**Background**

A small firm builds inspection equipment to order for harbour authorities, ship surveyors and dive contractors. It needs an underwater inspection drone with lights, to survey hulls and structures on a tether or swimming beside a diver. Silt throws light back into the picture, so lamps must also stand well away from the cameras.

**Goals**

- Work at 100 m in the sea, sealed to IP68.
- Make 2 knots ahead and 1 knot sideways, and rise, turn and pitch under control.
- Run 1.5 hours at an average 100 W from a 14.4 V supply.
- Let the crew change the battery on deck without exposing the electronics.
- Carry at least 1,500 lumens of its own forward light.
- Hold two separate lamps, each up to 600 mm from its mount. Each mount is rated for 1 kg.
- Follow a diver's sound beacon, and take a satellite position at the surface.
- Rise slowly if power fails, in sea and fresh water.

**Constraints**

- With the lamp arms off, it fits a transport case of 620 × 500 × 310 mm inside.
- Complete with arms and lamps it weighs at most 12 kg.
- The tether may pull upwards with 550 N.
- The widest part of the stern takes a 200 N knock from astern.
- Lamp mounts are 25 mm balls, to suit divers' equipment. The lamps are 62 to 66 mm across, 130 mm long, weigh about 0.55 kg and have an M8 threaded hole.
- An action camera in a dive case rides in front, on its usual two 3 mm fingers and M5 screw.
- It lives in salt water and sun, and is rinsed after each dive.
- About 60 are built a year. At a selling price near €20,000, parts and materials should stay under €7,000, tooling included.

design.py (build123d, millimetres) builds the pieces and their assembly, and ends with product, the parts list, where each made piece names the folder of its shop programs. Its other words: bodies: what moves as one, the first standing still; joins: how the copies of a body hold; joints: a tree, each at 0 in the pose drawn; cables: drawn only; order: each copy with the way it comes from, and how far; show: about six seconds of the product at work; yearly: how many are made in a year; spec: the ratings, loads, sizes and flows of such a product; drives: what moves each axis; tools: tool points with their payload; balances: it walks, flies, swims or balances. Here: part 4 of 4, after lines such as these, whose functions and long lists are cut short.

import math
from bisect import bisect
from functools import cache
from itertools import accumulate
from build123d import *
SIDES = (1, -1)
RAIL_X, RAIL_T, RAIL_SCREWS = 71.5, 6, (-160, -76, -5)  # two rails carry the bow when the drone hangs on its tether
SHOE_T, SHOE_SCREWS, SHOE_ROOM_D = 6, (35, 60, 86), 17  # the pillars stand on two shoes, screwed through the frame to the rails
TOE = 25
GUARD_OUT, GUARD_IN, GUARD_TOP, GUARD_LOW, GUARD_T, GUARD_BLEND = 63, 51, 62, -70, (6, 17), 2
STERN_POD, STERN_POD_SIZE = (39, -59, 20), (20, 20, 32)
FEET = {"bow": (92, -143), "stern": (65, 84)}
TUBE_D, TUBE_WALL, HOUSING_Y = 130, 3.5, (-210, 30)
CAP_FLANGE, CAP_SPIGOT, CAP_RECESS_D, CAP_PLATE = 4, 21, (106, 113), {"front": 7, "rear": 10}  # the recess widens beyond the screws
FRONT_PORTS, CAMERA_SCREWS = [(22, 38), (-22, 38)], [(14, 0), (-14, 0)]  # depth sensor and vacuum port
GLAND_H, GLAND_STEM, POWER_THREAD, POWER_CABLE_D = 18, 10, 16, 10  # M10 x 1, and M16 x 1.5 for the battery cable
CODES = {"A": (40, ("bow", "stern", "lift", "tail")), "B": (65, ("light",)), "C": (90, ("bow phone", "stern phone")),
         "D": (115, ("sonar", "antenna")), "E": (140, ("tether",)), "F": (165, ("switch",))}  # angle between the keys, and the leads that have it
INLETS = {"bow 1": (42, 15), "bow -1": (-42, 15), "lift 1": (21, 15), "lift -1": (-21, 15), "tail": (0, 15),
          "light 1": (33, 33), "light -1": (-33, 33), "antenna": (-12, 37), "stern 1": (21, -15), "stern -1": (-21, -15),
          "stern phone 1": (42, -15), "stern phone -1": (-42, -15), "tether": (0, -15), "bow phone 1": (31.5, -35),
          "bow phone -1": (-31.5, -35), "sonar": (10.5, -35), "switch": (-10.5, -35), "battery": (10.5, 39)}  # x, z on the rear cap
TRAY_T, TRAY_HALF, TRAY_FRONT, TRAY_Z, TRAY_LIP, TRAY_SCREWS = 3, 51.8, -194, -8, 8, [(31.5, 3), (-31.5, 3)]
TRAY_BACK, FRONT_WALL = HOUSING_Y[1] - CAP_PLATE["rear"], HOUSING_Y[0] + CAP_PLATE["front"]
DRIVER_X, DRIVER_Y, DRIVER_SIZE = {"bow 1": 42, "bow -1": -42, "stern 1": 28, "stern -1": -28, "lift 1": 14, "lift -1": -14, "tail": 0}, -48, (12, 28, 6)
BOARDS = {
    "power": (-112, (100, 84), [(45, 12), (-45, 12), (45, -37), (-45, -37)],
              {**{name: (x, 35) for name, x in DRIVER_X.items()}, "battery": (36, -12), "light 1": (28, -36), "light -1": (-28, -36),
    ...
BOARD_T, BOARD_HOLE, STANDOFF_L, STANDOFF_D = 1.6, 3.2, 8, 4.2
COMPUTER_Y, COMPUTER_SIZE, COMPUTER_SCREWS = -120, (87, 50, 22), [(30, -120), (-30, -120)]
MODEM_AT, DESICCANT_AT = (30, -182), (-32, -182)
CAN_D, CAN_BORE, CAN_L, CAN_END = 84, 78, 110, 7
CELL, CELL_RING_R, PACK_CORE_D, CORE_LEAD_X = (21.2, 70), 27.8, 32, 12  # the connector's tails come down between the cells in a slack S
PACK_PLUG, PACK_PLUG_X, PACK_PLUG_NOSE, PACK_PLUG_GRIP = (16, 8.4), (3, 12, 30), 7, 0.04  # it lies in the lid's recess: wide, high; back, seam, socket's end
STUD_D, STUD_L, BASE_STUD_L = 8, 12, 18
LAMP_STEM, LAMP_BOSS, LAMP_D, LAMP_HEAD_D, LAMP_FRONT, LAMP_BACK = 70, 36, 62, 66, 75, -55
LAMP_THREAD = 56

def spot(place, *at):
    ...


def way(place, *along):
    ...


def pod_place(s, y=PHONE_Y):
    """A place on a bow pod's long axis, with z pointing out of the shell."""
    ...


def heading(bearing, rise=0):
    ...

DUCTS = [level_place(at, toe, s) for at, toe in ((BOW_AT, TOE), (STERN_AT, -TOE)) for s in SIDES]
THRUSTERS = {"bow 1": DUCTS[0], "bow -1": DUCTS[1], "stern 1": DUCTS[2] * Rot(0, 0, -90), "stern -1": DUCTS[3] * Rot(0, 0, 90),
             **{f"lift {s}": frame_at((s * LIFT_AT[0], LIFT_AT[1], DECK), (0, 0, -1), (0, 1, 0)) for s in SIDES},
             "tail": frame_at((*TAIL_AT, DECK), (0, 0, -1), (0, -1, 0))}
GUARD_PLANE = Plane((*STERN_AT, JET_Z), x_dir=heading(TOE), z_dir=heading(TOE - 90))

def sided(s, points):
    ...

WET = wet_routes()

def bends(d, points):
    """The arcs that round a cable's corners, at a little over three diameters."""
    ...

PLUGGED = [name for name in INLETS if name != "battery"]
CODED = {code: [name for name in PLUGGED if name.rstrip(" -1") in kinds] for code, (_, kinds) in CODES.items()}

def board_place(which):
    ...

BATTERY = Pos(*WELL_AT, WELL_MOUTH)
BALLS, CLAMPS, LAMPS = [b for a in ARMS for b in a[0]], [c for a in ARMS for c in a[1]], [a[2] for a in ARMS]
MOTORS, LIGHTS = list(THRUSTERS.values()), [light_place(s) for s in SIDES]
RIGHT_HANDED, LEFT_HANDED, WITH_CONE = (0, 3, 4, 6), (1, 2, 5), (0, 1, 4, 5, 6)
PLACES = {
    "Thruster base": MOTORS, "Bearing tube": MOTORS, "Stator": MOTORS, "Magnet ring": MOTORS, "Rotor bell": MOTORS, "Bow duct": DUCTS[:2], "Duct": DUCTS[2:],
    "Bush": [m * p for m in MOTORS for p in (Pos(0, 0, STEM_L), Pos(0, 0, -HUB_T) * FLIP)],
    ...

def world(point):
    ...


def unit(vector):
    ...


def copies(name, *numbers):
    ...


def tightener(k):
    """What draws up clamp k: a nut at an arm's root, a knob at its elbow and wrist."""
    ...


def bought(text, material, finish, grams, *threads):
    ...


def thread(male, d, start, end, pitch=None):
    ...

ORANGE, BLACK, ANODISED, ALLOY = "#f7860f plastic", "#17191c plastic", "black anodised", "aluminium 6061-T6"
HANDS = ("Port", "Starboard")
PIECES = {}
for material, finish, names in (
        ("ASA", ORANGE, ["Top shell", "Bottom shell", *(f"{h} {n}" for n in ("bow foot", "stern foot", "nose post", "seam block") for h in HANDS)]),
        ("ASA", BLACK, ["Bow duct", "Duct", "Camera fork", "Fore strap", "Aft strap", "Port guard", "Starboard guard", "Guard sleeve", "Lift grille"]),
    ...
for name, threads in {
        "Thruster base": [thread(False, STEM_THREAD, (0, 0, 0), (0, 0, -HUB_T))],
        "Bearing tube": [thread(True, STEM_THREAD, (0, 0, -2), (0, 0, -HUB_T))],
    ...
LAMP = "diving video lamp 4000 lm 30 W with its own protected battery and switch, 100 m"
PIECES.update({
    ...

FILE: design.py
    "Action camera": bought("action camera with its own battery, in a dive case", "PC", "#22282c plastic", 190),
    "Computer": bought("embedded GPU computer on its carrier, with audio inputs and heat plate, 5 V 10 W", "aluminium", "aluminium", 140,
                       *(thread(False, 3, (x, 0, 0), (x, 0, 6)) for x, _ in COMPUTER_SCREWS)),
    "Motor driver": bought("reversible sensorless speed controller 14.4 V 20 A", "FR4", "#2b6cb0 plastic", 8),
    "Tether modem": bought("two-wire tether modem module 5 V 1.5 W", "FR4", "green plastic", 14),
    "Leak probe": bought("leak sensor probe 3.3 V", "FR4", "white plastic", 1),
    "Desiccant": bought("silica gel cartridge 5 g, self-adhesive", "PC", "white plastic", 6),
    "Hydrophone": bought("potted piezo hydrophone 16 x 10, IP68", "epoxy", BLACK, 5),
    "Sonar": bought("potted echo sounder 36 mm, USB, 5 V 0.5 W, IP68", "epoxy", BLACK, 65),
    "Antenna": bought("potted stub antenna with satellite receiver and radio, USB, 5 V 0.5 W, IP68", "epoxy", BLACK, 36),
    "Float tube": bought("carbon fibre tube 60 x 57 x 260, twill weave", "carbon fibre", "#23272b plastic", 107),
    "Thin tube": bought("carbon fibre tube 28 x 26 x 108, twill weave", "carbon fibre", "#3a4045 plastic", 14),
    "Lamp body": bought(LAMP, ALLOY, "#2f7fe0 paint", 420, thread(False, STUD_D, (LAMP_BOSS, 0, 0), (LAMP_BOSS - STUD_L - 2, 0, 0)),
                        thread(True, LAMP_THREAD, (0, 0, LAMP_FRONT - 20), (0, 0, LAMP_FRONT - 12), 1)),
    "Lamp head": bought(LAMP, ALLOY, ANODISED, 120, thread(False, LAMP_THREAD, (0, 0, LAMP_FRONT - 20), (0, 0, LAMP_FRONT - 10), 1)),
    "Lamp ring": bought(LAMP, ALLOY, "aluminium", 5), "Lamp LED": bought(LAMP, "glass", "#e8e020 plastic", 5),
})

# Bodies, joints and joins
WORD = {"1": "port ", "-1": "starboard ", "": ""}
ROTORS = [WORD[name.partition(" ")[2]] + name.partition(" ")[0] + " propeller" for name in THRUSTERS]
PROPELLERS = {k: f"{hand} propeller-{n + 1}" for hand, which in (("Right", RIGHT_HANDED), ("Left", LEFT_HANDED)) for n, k in enumerate(which)}
NOSES = {**{k: f"Nose cone-{n + 1}" for n, k in enumerate(WITH_CONE)}, 2: "Port pylon-1", 3: "Starboard pylon-1"}
bodies, joints, joins, locked = {"hull": ["Frame-1"]}, [], [], []
for k, (rotor, place) in enumerate(zip(ROTORS, MOTORS), 1):
    bodies[rotor] = [f"{n}-{k}" for n in ("Rotor bell", "Magnet ring", "Shaft", "Shaft clip", "Shaft collar", "Collar screw")] + [PROPELLERS[k - 1]] + copies("Propeller screw", 2 * k - 1, 2 * k)
    joints.append({"name": rotor, "type": "hinge", "on": "hull", "moves": rotor, "at": world(place.position), "axis": unit(way(place, 0, 0, 1))})
    joins += [[bush, f"Bearing tube-{k}", "press"] for bush in copies("Bush", 2 * k - 1, 2 * k)]
    joins += [[f"Bearing tube-{k}", f"Thruster base-{k}", "glue"]]  # screwed home in epoxy, which locks the thread and seals it
    joins += [[f"Stator-{k}", f"Bearing tube-{k}", "glue"], [f"Magnet ring-{k}", f"Rotor bell-{k}", "glue"], [f"Shaft-{k}", f"Rotor bell-{k}", "press"]]
    locked += [(screw, f"Rotor bell-{k}") for screw in copies("Propeller screw", 2 * k - 1, 2 * k)] + [(f"Collar screw-{k}", f"Shaft-{k}")]

# Every ball both swivels about its neck and bends between the jaws; here one ball of a clamp swivels and the other bends
BEND, ROCK = 90, 3
ON_SHELL = (-46, 56)  # where the port and the starboard float come down on the top shell
CLEAR_OF_HULL = {"root swivel": {"root bend": 55, "elbow bend": 60}, "root bend": {"elbow bend": 125}}  # first raised, so that the lamp passes over the hull
for a, hand in enumerate(("port", "starboard")):
    balls = [f"Base ball-{a + 1}", *copies("Float end", 2 * a + 1, 2 * a + 2), *copies("Thin end", 2 * a + 1, 2 * a + 2), f"Lamp ball-{a + 1}"]
    rings = copies("Ball ring")[6 * a:]
    links = {"float link": [f"Float tube-{a + 1}", *balls[1:3], *rings[1:3]], "thin link": [f"Thin tube-{a + 1}", *balls[3:5], *rings[3:5]],
             "lamp": [*(f"Lamp {n}-{a + 1}" for n in ("body", "head", "ring", "LED")), balls[5], rings[5]]}
    before = "hull"
    for c, (joint, link) in enumerate(zip(("root", "elbow", "wrist"), links)):
        k, clamp, jaws = 3 * a + c + 1, CLAMPS[3 * a + c], f"{hand} {joint} clamp"
        bodies[jaws] = [f"{n}-{k}" for n in ("Screw jaw", "Loose jaw", "Clamp screw", "Clamp spring", "Clamp washer")] + [tightener(k)]
        bodies[f"{hand} {link}"] = links[link]
        for n, (on, moves) in enumerate(((before, jaws), (jaws, f"{hand} {link}"))):
            place = BALLS[6 * a + 2 * c + n]
            kind, axis, turn = "swivel", way(place, 0, 0, 1), [-180, 180]
            if n == (joint != "elbow"):
                kind, axis = "bend", way(clamp, 0, 0, 1)
                bent = SIDES[n] * round(way(place, 0, 0, SIDES[n]).get_signed_angle(way(clamp, 1, 0, 0), axis))
                turn = [min(-BEND - bent, 0), max(BEND - bent, 0)]
                if joint == "root":
                    turn[a] = ON_SHELL[a]
            first = {f"{hand} {other}.turn": SIDES[a] * angle for other, angle in CLEAR_OF_HULL.get(f"{joint} {kind}", {}).items()}
            joints.append({"name": f"{hand} {joint} {kind}", "type": "ball", "on": on, "moves": moves, "at": world(place.position), "axis": unit(axis),
                           "range": {"tilt": [-ROCK, ROCK], "lean": [-ROCK, ROCK], "turn": turn}, "holds_by": [f"Loose jaw-{k}", balls[2 * c + n]],
                           **({"after": first} if first else {})})
        before = f"{hand} {link}"
        locked.append((f"Clamp screw-{k}", f"Screw jaw-{k}"))
    locked.append((balls[5], f"Lamp body-{a + 1}"))
    joins += [[end, f"Float tube-{a + 1}", "glue"] for end in balls[1:3]] + [[end, f"Thin tube-{a + 1}", "glue"] for end in balls[3:5]]
for k, hand in enumerate(HANDS, 1):
    joins += [[f"{hand} {n}-1", "Bottom shell-1", "glue"] for n in ("pod", "bow foot", "stern foot")] + [[f"{hand} {n}-1", "Top shell-1", "glue"] for n in ("nose post", "seam block")]
    joins += [[f"Lift grille-{k}", "Top shell-1", "glue"], [f"Lift grille-{k + 2}", "Bottom shell-1", "glue"]]
    joins += [[f"Hydrophone-{k}", f"{hand} pod-1", "glue"], [f"Hydrophone-{k + 2}", f"{hand} guard-1", "glue"]]  # bedded in silicone, so that they pull out
    joins += [[f"Light body-{k}", f"{hand} fore hull-1", "clamp"], [f"LED module-{k}", f"Light body-{k}", "glue"]]
    joins += [[f"Lamp {n}-{k}", f"Lamp head-{k}", "glue"] for n in ("LED", "ring")]  # the lamp is sold with both in place
locked += [pair for name in ("Plate screw", "Pillar screw") for pair in zip(copies(name), copies("Pillar"))]
locked += zip(copies("Guard screw"), copies("Guard pin") * 2)
locked += zip(copies("Rail screw"), copies("Rail") * len(RAIL_SCREWS))
locked += [*zip(copies("Shoe screw"), copies("Rail") * len(SHOE_SCREWS)), ("Tether eye-1", "Arm plate-1")]
joins += [[*pair, "glue"] for pair in locked]  # medium thread-locker, which a key undoes
INSERTS = {"Fore strap": (1, 2), "Upper aft hull": (3, 4, 13, 14), "Lower fore hull": (5, 6, 9, 10, 11, 12), "Lower aft hull": (7, 8)}
TRIM_BOLTS = {"Lower fore hull": "Bow weight screw", "Lower aft hull": "Weight screw"}
joins += [[c, f"{host}-1", "glue"] for host, name in TRIM_BOLTS.items() for c in copies(name)]
joins += [[c, f"{host}-1", "glue"] for host, numbers in INSERTS.items() for c in copies("Insert", *numbers)]
joins += [[c, "Housing tube-1", "glue"] for c in copies("Housing band")] + [[c, "Front cap-1", "glue"] for c in copies("Tray guide") + copies("Heat pad")]
joins += [[c, "Upper aft hull-1", "glue"] for c in copies("Socket insert")]
joins += [[c, "Lower aft hull-1", "glue"] for c in copies("Pod nut")]  # the glue only keeps them from being pushed up their shafts
joins += [["Pack plug-1", "Cell pack-1", "press"]]  # its sprung contacts grip
joins += [[c, "Tray-1", "press"] for c in copies("Standoff")]  # self-clinching
joins += [[c, "Tray-1", "glue"] for c in copies("Motor driver") + ["Tether modem-1", "Desiccant-1"]]  # on heat-conducting tape that peels off
joins += [["Sonar-1", "Lower fore hull-1", "glue"]]  # bedded in silicone
joins += [["Action camera-1", "Camera fork-1", "clamp"], ["Pivot nut-1", "Camera fork-1", "glue"], ["Chin-1", "Bottom shell-1", "glue"], ["Leak probe-1", "Front cap-1", "glue"],
          *([c, "Stern foam-1", "glue"] for c in ("Crown foam-1", "Antenna-1", *copies("Side foam"))), ["Pack pad-1", "Cell pack-1", "glue"]]


# Order of assembly
def put(names, start=None, travel=40):
    names = [names] if isinstance(names, str) else names
    return [{"put": names, **({"from": unit(start), "travel": travel} if start is not None else {})}]


def fit(name, *numbers, sense=1, travel=30):
    """Each of these copies comes in along its own z; those that come the same way share a step."""
    steps = {}
    for copy in copies(name, *numbers):
        steps.setdefault(tuple(unit(way(PLACES[name][int(copy.rpartition("-")[2]) - 1], 0, 0, sense))), []).append(copy)
    return [step for start, names in steps.items() for step in put(names, start, travel)]


LEAD_PLUGS = {name: f"Lead plug {code}-{k}" for code, names in CODED.items() for k, name in enumerate(names, 1)}
ON_FOAM, ON_BELLY = ["antenna"], [f"bow phone {s}" for s in SIDES]


def plug_in(leads):
    """With the housing in its cradles, the top row of plugs is reached from above and the bottom row from below."""
    return [{"put": [LEAD_PLUGS[name]], "path": [[0, 14, 0], [0, 0, math.copysign(100, INLETS[name][1])]]} for name in leads]


def group(name, steps, start, travel, leads=()):
    """Built aside; the leads that hang from it are plugged in before it is put in its place."""
    return [{"group": name, "steps": steps}] + plug_in(leads) + put("@" + name, start, travel)


ABOVE, BELOW, AHEAD, ASTERN = (0, 0, 1), (0, 0, -1), (0, -1, 0), (0, 1, 0)


def with_inserts(name):
    return put(f"{name}-1") + fit("Insert", *INSERTS[name])


def thruster_steps(k):
    aft, two, four = way(MOTORS[k - 1], 0, 0, 1), (2 * k - 1, 2 * k), range(4 * k - 3, 4 * k + 1)
    rotor = put(f"Rotor bell-{k}") + fit("Shaft", k, travel=50) + put(f"Shaft clip-{k}", way(MOTORS[k - 1], -1, 0, 0), 12) + fit("Magnet ring", k, sense=-1, travel=40)
    steps = (put(f"Thruster base-{k}") + fit("Bearing tube", k) + fit("Bush", *two) + fit("Stator", k) + group(f"rotor {k}", rotor, aft, 50) + fit("Shaft collar", k, sense=-1)
             + fit("Collar screw", k) + put(PROPELLERS[k - 1], aft) + fit("Propeller screw", *two) + put(NOSES[k - 1], -aft) + fit("Cone screw", *two))
    if k > len(DUCTS):
        return group(f"thruster {k}", steps, ABOVE, 80) + fit("Ring screw", *four)
    return group(f"thruster {k}", steps + put((copies("Bow duct") + copies("Duct"))[k - 1], aft, 60) + fit("Ring screw", *four), ABOVE, 100) + fit("Lug screw", *two)


def housing_steps():
    tray = (put("Tray-1") + fit("Standoff", sense=-1) + fit("Motor driver") + fit("Computer") + fit("Computer screw") + fit("Tether modem") + fit("Desiccant"))
    front = (put("Front cap-1") + fit("Window seal", sense=-1) + fit("Window", sense=-1) + fit("Window bezel") + fit("Bezel screw") + fit("Depth sensor", travel=50)
             + fit("Vent plug", travel=50) + fit("Navigation camera", travel=60) + fit("Camera screw") + fit("Leak probe") + put(copies("Tray guide"), ASTERN)
             + fit("Heat pad") + fit("Cap seal", 3) + fit("Cap seal", 4))
    sockets = put([copy for code in CODES for copy in copies(f"Bulkhead socket {code}")], ASTERN, 30)
    return (put("Rear cap-1") + fit("Power gland") + sockets + fit("Cap seal", 1) + fit("Cap seal", 2) + group("tray", tray, AHEAD, 40) + fit("Tray screw")
            + fit("Power board") + fit("Control board") + fit("Acoustic board") + fit("Board screw") + put("Housing tube-1", AHEAD, 250)
            + group("front cap", front, AHEAD, 40) + fit("Cap screw") + [{"put": copies("Housing band"), "in_place": "wound"}])


def light_steps(k):
    steps = put(f"Light body-{k}") + fit("Gland", k) + fit("LED module", k) + fit("Light seal", k) + fit("Light glass", k) + fit("Light bezel", k)
    return group(f"headlight {k}", steps, way(LIGHTS[k - 1], 0, 0, 1), 80) + fit("Saddle screw", k)


def arm_steps(a):
    def link(kind, ring):
        return put(f"{kind} tube-{a + 1}") + fit(f"{kind} end", 2 * a + 1, 2 * a + 2) + fit("Ball ring", 6 * a + ring, 6 * a + ring + 1)

    lamp = put([f"Lamp {n}-{a + 1}" for n in ("body", "head", "ring", "LED")]) + fit("Lamp ball", a + 1) + fit("Ball ring", 6 * a + 6)
    steps = []
    for k, next_link in enumerate((link("Float", 2), link("Thin", 4), lamp), 3 * a + 1):
        axis = way(CLAMPS[k - 1], 0, 0, 1)
        steps += (group(f"jaw {k}", put(f"Screw jaw-{k}") + fit("Clamp screw", k, travel=45), axis, 45) + group(f"link {k}", next_link, -axis, 45)
                  + put(f"Clamp spring-{k}", -axis) + fit("Loose jaw", k) + fit("Clamp washer", k) + put(tightener(k), -axis, 20))
    return steps


order = put("Frame-1") + put(copies("Rail"), BELOW) + fit("Rail washer") + fit("Rail screw")
for k in (1, 2):
    order += group(f"shoe {k}", put(f"Pillar shoe-{k}") + fit("Pillar", k, k + 2) + fit("Pillar washer", k, k + 2) + fit("Pillar screw", k, k + 2), ABOVE, 30)
order += fit("Shoe screw") + [step for k in range(1, len(MOTORS) + 1) for step in thruster_steps(k)] + fit("Pylon screw")
for name, more in (("Lower fore hull", put("Sonar-1", BELOW)), ("Lower aft hull", fit("Pod nut", travel=100))):
    order += group(name.lower(), with_inserts(name) + fit(TRIM_BOLTS[name], travel=100) + more, BELOW, 100)
order += put([f"{hand} fore hull-1" for hand in HANDS], ABOVE, 120)
order += group("upper aft hull", with_inserts("Upper aft hull") + fit("Socket insert"), ABOVE, 120)
order += fit("Hull screw", travel=120) + fit("Grommet", sense=-1, travel=10) + light_steps(1) + light_steps(2)
order += put(copies("Tail foam"), ABOVE, 90)
for k, (s, hand) in enumerate(zip(SIDES, HANDS), 3):
    order += group(f"{hand} guard", put(f"{hand} guard-1") + fit("Hydrophone", k), heading(90 - s * (90 - TOE)), 190)
order += put(copies("Guard sleeve"), ASTERN, 100) + fit("Guard pin", travel=140) + fit("Tail grille", 1) + fit("Tail grille", 2, sense=-1) + fit("Guard screw")
order += fit("Tether socket", travel=40) + fit("Stop switch", travel=40)
# Every unit comes with its plug on, pressure tested, and its lead is threaded plug first; the split grommets follow.
# The housing is wired, closed and vacuum tested on the bench. It takes the plugs while it is held tail up over its cradles, with the rear cap in the open;
# the 120 mm of slack that each lead has for this is then tied back beside the tube. Lifted the same way, it opens with the plugs left on.
plugs = put([plug for name, plug in LEAD_PLUGS.items() if name not in ON_FOAM + ON_BELLY], ASTERN, 30)
order += group("housing", housing_steps() + plugs, ABOVE, 150)
order += group("fore strap", with_inserts("Fore strap"), ABOVE, 90) + put("Aft strap-1", ABOVE, 110) + fit("Strap screw", travel=120)
order += fit("Battery socket", travel=90) + fit("Socket screw", travel=90)
foam = put("Stern foam-1") + put(copies("Side foam"), BELOW) + put("Crown foam-1", ABOVE) + fit("Antenna")
order += group("foam", foam, ABOVE, 100, ON_FOAM) + fit("Foam washer") + fit("Foam screw")
belly = put("Bottom shell-1") + put(["Chin-1", *(f"{h} {n} foot-1" for h in HANDS for n in FEET), *copies("Lift grille", 3, 4)], BELOW)
for k, (s, hand) in enumerate(zip(SIDES, HANDS), 1):
    belly += group(f"{hand} pod", put(f"{hand} pod-1") + fit("Hydrophone", k, sense=-1), way(pod_place(s), 0, 0, 1), 40)
order += group("bottom shell", belly, BELOW, 130, ON_BELLY) + fit("Shell screw", 5, 6, 7, 8)
# Nose posts and seam blocks stand on their screws when the top shell is bonded onto them, so the drone itself is their jig
order += put([f"{h} {n}-1" for h in HANDS for n in ("nose post", "seam block")], ABOVE, 90) + fit("Nose screw", travel=100) + fit("Seam screw", travel=16)
order += put("Top shell-1", ABOVE, 130) + put(copies("Lift grille", 1, 2), ABOVE) + fit("Shell screw", 1, 2, 3, 4)
order += put("Camera fork-1", AHEAD, 70) + fit("Fork screw") + fit("Pivot nut") + put("Action camera-1", AHEAD, 80) + fit("Pivot screw", travel=22)
# The connector's crimped tails pass the can's thread one by one and click into their plug. As the can goes over the pack they drop through its core,
# and are plugged in at the open mouth before the lid goes on
battery = (put("Cell pack-1") + fit("Pack pad") + group("can", put("Battery can-1") + fit("Battery plug"), ABOVE, 110)
           + [{"put": ["Pack plug-1"], "path": [[-PACK_PLUG_NOSE - 1, 0, 0], [0, 0, -30]]}]
           + group("lid", put("Battery lid-1") + fit("Relief valve") + fit("Lid seal", 1) + fit("Lid seal", 2), BELOW, 30) + fit("Lid screw"))
order += group("battery", battery, BELOW, 140) + fit("Thumb screw")
order += group("arm plate", put("Arm plate-1") + fit("Base ball") + fit("Ball washer") + fit("Ball nut") + fit("Tether eye") + fit("Eye nut") + fit("Ball ring", 1, 7), ABOVE, 30)
order += fit("Plate screw") + arm_steps(0) + arm_steps(1)
order += [step for weight in copies("Trim weight") for step in put(weight, BELOW, 50)] + fit("Weight nut", travel=40)


# Cables
# Each is drawn on its shortest way, without its ties to the posts and the slack that lets a shell, the foam, the housing or a cap be lifted off
def plug(which, name, high):
    """The last two corners of a lead that drops into a board's plug."""
    return [spot(board_place(which), *BOARDS[which][3][name], z) for z in (high, BOARD_T)]


def cable(d, finish, points):
    points = [Vector(p) for p in points]
    stops = [(points[0], points[1] - points[0])]
    for a, b, c in zip(points, points[1:], points[2:]):
        for start, middle, end in bends(d, [a, b, c]):
            stops += [(start, b - a), *([(middle, end - start)] if (b - a).get_angle(c - b) > 40 else []), (end, c - b)]
    stops.append((points[-1], points[-1] - points[-2]))
    return {"d": d, "finish": finish, "through": [["hull", world(p), unit(along)] for p, along in stops]}


DRIVER_Z, DRIVER_BACK, DRIVER_FRONT = TRAY_Z + TRAY_T + DRIVER_SIZE[2] / 2, DRIVER_Y + DRIVER_SIZE[1] / 2, DRIVER_Y - DRIVER_SIZE[1] / 2
COMPUTER_FRONT, COMPUTER_BACK, COMPUTER_LOW = COMPUTER_Y - COMPUTER_SIZE[1] / 2, COMPUTER_Y + COMPUTER_SIZE[1] / 2, TRAY_Z - COMPUTER_SIZE[2]
DRY = {**{name: [(x, DRIVER_BACK + 10, DRIVER_Z), (x, DRIVER_BACK, DRIVER_Z)] for name, x in DRIVER_X.items()},
       **{f"light {s}": [*sided(s, [(46, -60, 30), (46, -134, 30)]), *plug("power", f"light {s}", 30)] for s in SIDES},
       "battery": plug("power", "battery", 38),
       **{name: plug("acoustic", name, 20 if "stern" in name else 26) for name in INLETS if "phone" in name},
       "antenna": plug("control", "antenna", 38),
       "switch": [(-10.5, -8, -20), (-10.5, -8, 26), *plug("power", "switch", 28)],
       "sonar": [(0, -20, -48), (0, COMPUTER_Y + 12, -48), (0, COMPUTER_Y + 12, COMPUTER_LOW)],
       "tether": [(0, -30, -30), (16, -80, -38), (MODEM_AT[0], MODEM_AT[1] + 4, -36), (MODEM_AT[0], MODEM_AT[1] + 4, TRAY_Z - 10)]}
cables = []
for name, (d, points) in WET.items():
    tail = [*((INLETS[name][0], y, INLETS[name][1]) for y in (TRAY_BACK, TRAY_BACK - 8)), *DRY[name]]
    cables += [cable(d, "black rubber", run) for run in ([points[::-1], tail] if name in PLUGGED else [points[::-1] + tail])]
for k, (name, x) in enumerate(sorted(DRIVER_X.items(), key=lambda item: item[1])):
    cables.append(cable(2.2, "red rubber", [(x, DRIVER_FRONT + 4, DRIVER_Z + 3), (x, DRIVER_FRONT + 4, 20), *(p + (0, -2.5, 0) for p in plug("power", name, 20))]))
    cables.append(cable(2.2, "black rubber", [(x + 3, DRIVER_FRONT + 2, DRIVER_Z + 3), (x + 3, DRIVER_FRONT + 2, 17), *(p + (0, 2.5, 0) for p in plug("power", name, 17))]))
    cables.append(cable(1.2, "white rubber", [(x - 4, DRIVER_FRONT + 4, DRIVER_Z + 3), (x - 4, DRIVER_FRONT + 4, 23), *(p + (2 * k - 8, 0, 0) for p in plug("control", "drivers", 23))]))
for finish, pin_x in (("red rubber", -2.5), ("black rubber", 2.5)):
    top, pin = (p + (pin_x, 0, 0) for p in plug("power", "computer", 14))
    cables.append(cable(1.4, finish, [pin, top, (pin.X, -158, 14), (pin.X, -158, -22), (pin.X, COMPUTER_FRONT, -22)]))
cables += [
    cable(2, "grey rubber", [*plug("power", "control", 16)[::-1], *plug("control", "power", 16)]),
    cable(1.6, "grey rubber", [*plug("control", "computer", 14)[::-1], (-2, -158, 14), (-2, -158, -18), (-2, COMPUTER_FRONT, -18)]),
    cable(2, "grey rubber", [*plug("acoustic", "computer", 12)[::-1], (0, COMPUTER_BACK, -26)]),
    cable(2, "grey rubber", [(MODEM_AT[0], MODEM_AT[1] + 12, -14), (MODEM_AT[0], COMPUTER_FRONT, -14)]),
    cable(1, "white rubber", [(6, HOUSING_Y[0] + CAP_PLATE["front"] + BOARD_T, -13), (6, COMPUTER_FRONT, -13)]),
    cable(1.6, "grey rubber", [(-FRONT_PORTS[1][0], HOUSING_Y[0] + GLAND_STEM, FRONT_PORTS[1][1]), *plug("control", "depth", FRONT_PORTS[1][1])]),
    cable(1.2, "white rubber", [(0, HOUSING_Y[0] + CAP_PLATE["front"] + 3, -46), (3, -158, -46), (3, -158, 18), *plug("control", "leak", 18)]),
]
CORE_TOP, CORE_FOOT = CAN_L - CAN_END, CAP_SPIGOT - PACK_PLUG[1] / 2
CORE_RUN = [(0, CORE_TOP), (0, CORE_TOP - 6), (CORE_LEAD_X, CORE_TOP - 24), (-CORE_LEAD_X, CORE_TOP - 52), (-CORE_LEAD_X, CORE_FOOT), (PACK_PLUG_X[0], CORE_FOOT)]
cables += [cable(d, finish, [spot(BATTERY, x, y, z) for x, z in CORE_RUN]) for d, finish, y in ((4.2, "red rubber", 3.6), (4.2, "black rubber", -3.6), (1.6, "white rubber", 0))]


def thrust(*turns):
    """Turns of the seven propellers, each counted the way that drives its jet downstream."""
    return {rotor: 360 * n * (-1 if k in RIGHT_HANDED else 1) for k, (rotor, n) in enumerate(zip(ROTORS, turns))}


def pose(swivel, root, elbow, wrist):
    return {f"{hand} {joint}.turn": s * angle for s, hand in zip(SIDES, ("port", "starboard"))
            for joint, angle in (("root swivel", swivel), ("root bend", root), ("elbow swivel", swivel / 2), ("elbow bend", elbow), ("wrist swivel", -swivel), ("wrist bend", wrist))}


product = {
    "name": "Underwater inspection drone with two lamp arms",
    "yearly": 60,
    "pieces": PIECES, "bodies": bodies, "joins": joins, "joints": joints, "order": order,
    "balances": True,
    # Direct drive: 330 KV gives 0.029 N m an ampere; 0.2 N m at 3600 rpm makes 25 N of thrust. The ratings hold in water, which cools the motors; in air they may only idle.
    "drives": [{"joint": rotor, "by": [f"Stator-{k}", f"Magnet ring-{k}"], "rated": 0.12, "peak": 0.2, "speed": 21600, "brake": False} for k, rotor in enumerate(ROTORS, 1)],
    "tools": [{"on": ball, "at": world(place.position), "payload_kg": 1.25} for ball, place in zip(copies("Base ball"), PLACES["Base ball"])],
    # Battery rail, 14.4 V, 60 A, against 56 A with all seven motors at their peak: cells, 70 A fuse, protection board (off until the pilot contact closes, so a pod
    #   that is out is dead), keyed plug, two 6 mm2 tails and the pilot lead, wet-mate connector (whose hull half bridges the pilot to minus),
    #   10 mm cable (2 x 6 mm2, thin wall), shunt on the power board. The control board reads its volts and amperes.
    # Motor rail, 14.4 V: the power board's main transistors, which conduct only while the switch is at "run" and the control board arms them;
    #   a 10 A fuse and red and black leads to each of seven 20 A drivers, a white signal lead from the control board, a three-core cable (7.6 A peak) to each stator.
    # Lamp rail, 14.4 V, 1.3 A: its own 2 A fuse, the power board's lamp transistor, one two-core cable to each LED module.
    # Logic rail, 5 V, 3 A: its own 3 A fuse, and a transistor that is on at "stop" and "run"; at "off" the control board holds it until the computer has shut down.
    #   The converter feeds the computer (and through it camera, sonar, modem and acoustic board) and the control board (and through it antenna, depth sensor and leak probe).
    #   The antenna's USB pair passes on to the computer. Hydrophones reach the acoustic board, and the tether socket the modem, by screened cables.
    # The arm lamps and the action camera have their own cells.
    "cables": cables,
    "show": [{"move": thrust(0, 0, 0, 0, 3, 3, 1), "seconds": 1},
             {"light": True, "seconds": 0.5},
             {"move": {**thrust(4, 4, 4, 4, 4, 4, 2), **pose(-30, 15, 45, -30)}, "seconds": 1.6},
             {"move": {**thrust(7, 1, 7, 1, 5, 5, 4), **pose(15, 25, 95, -40)}, "seconds": 1.5},
             {"move": {**thrust(10, -2, 4, 4, 2, 2, 3), **pose(0, 0, 0, 0)}, "seconds": 1.8}],
    "spec": {"grams": 12000, "volts": 14.4, "watts": 100, "ip": 68, "run_hours": 1.5,
             "loads": [{"on": "Tether eye-1", "newtons": 550, "way": [0, 0, 1]},
                       {"on": "Port guard-1", "newtons": 200, "way": list(AHEAD), "at": world(spot(GUARD_PLANE.location, GUARD_OUT, 0, -STERN_POD[2]))}]},
}
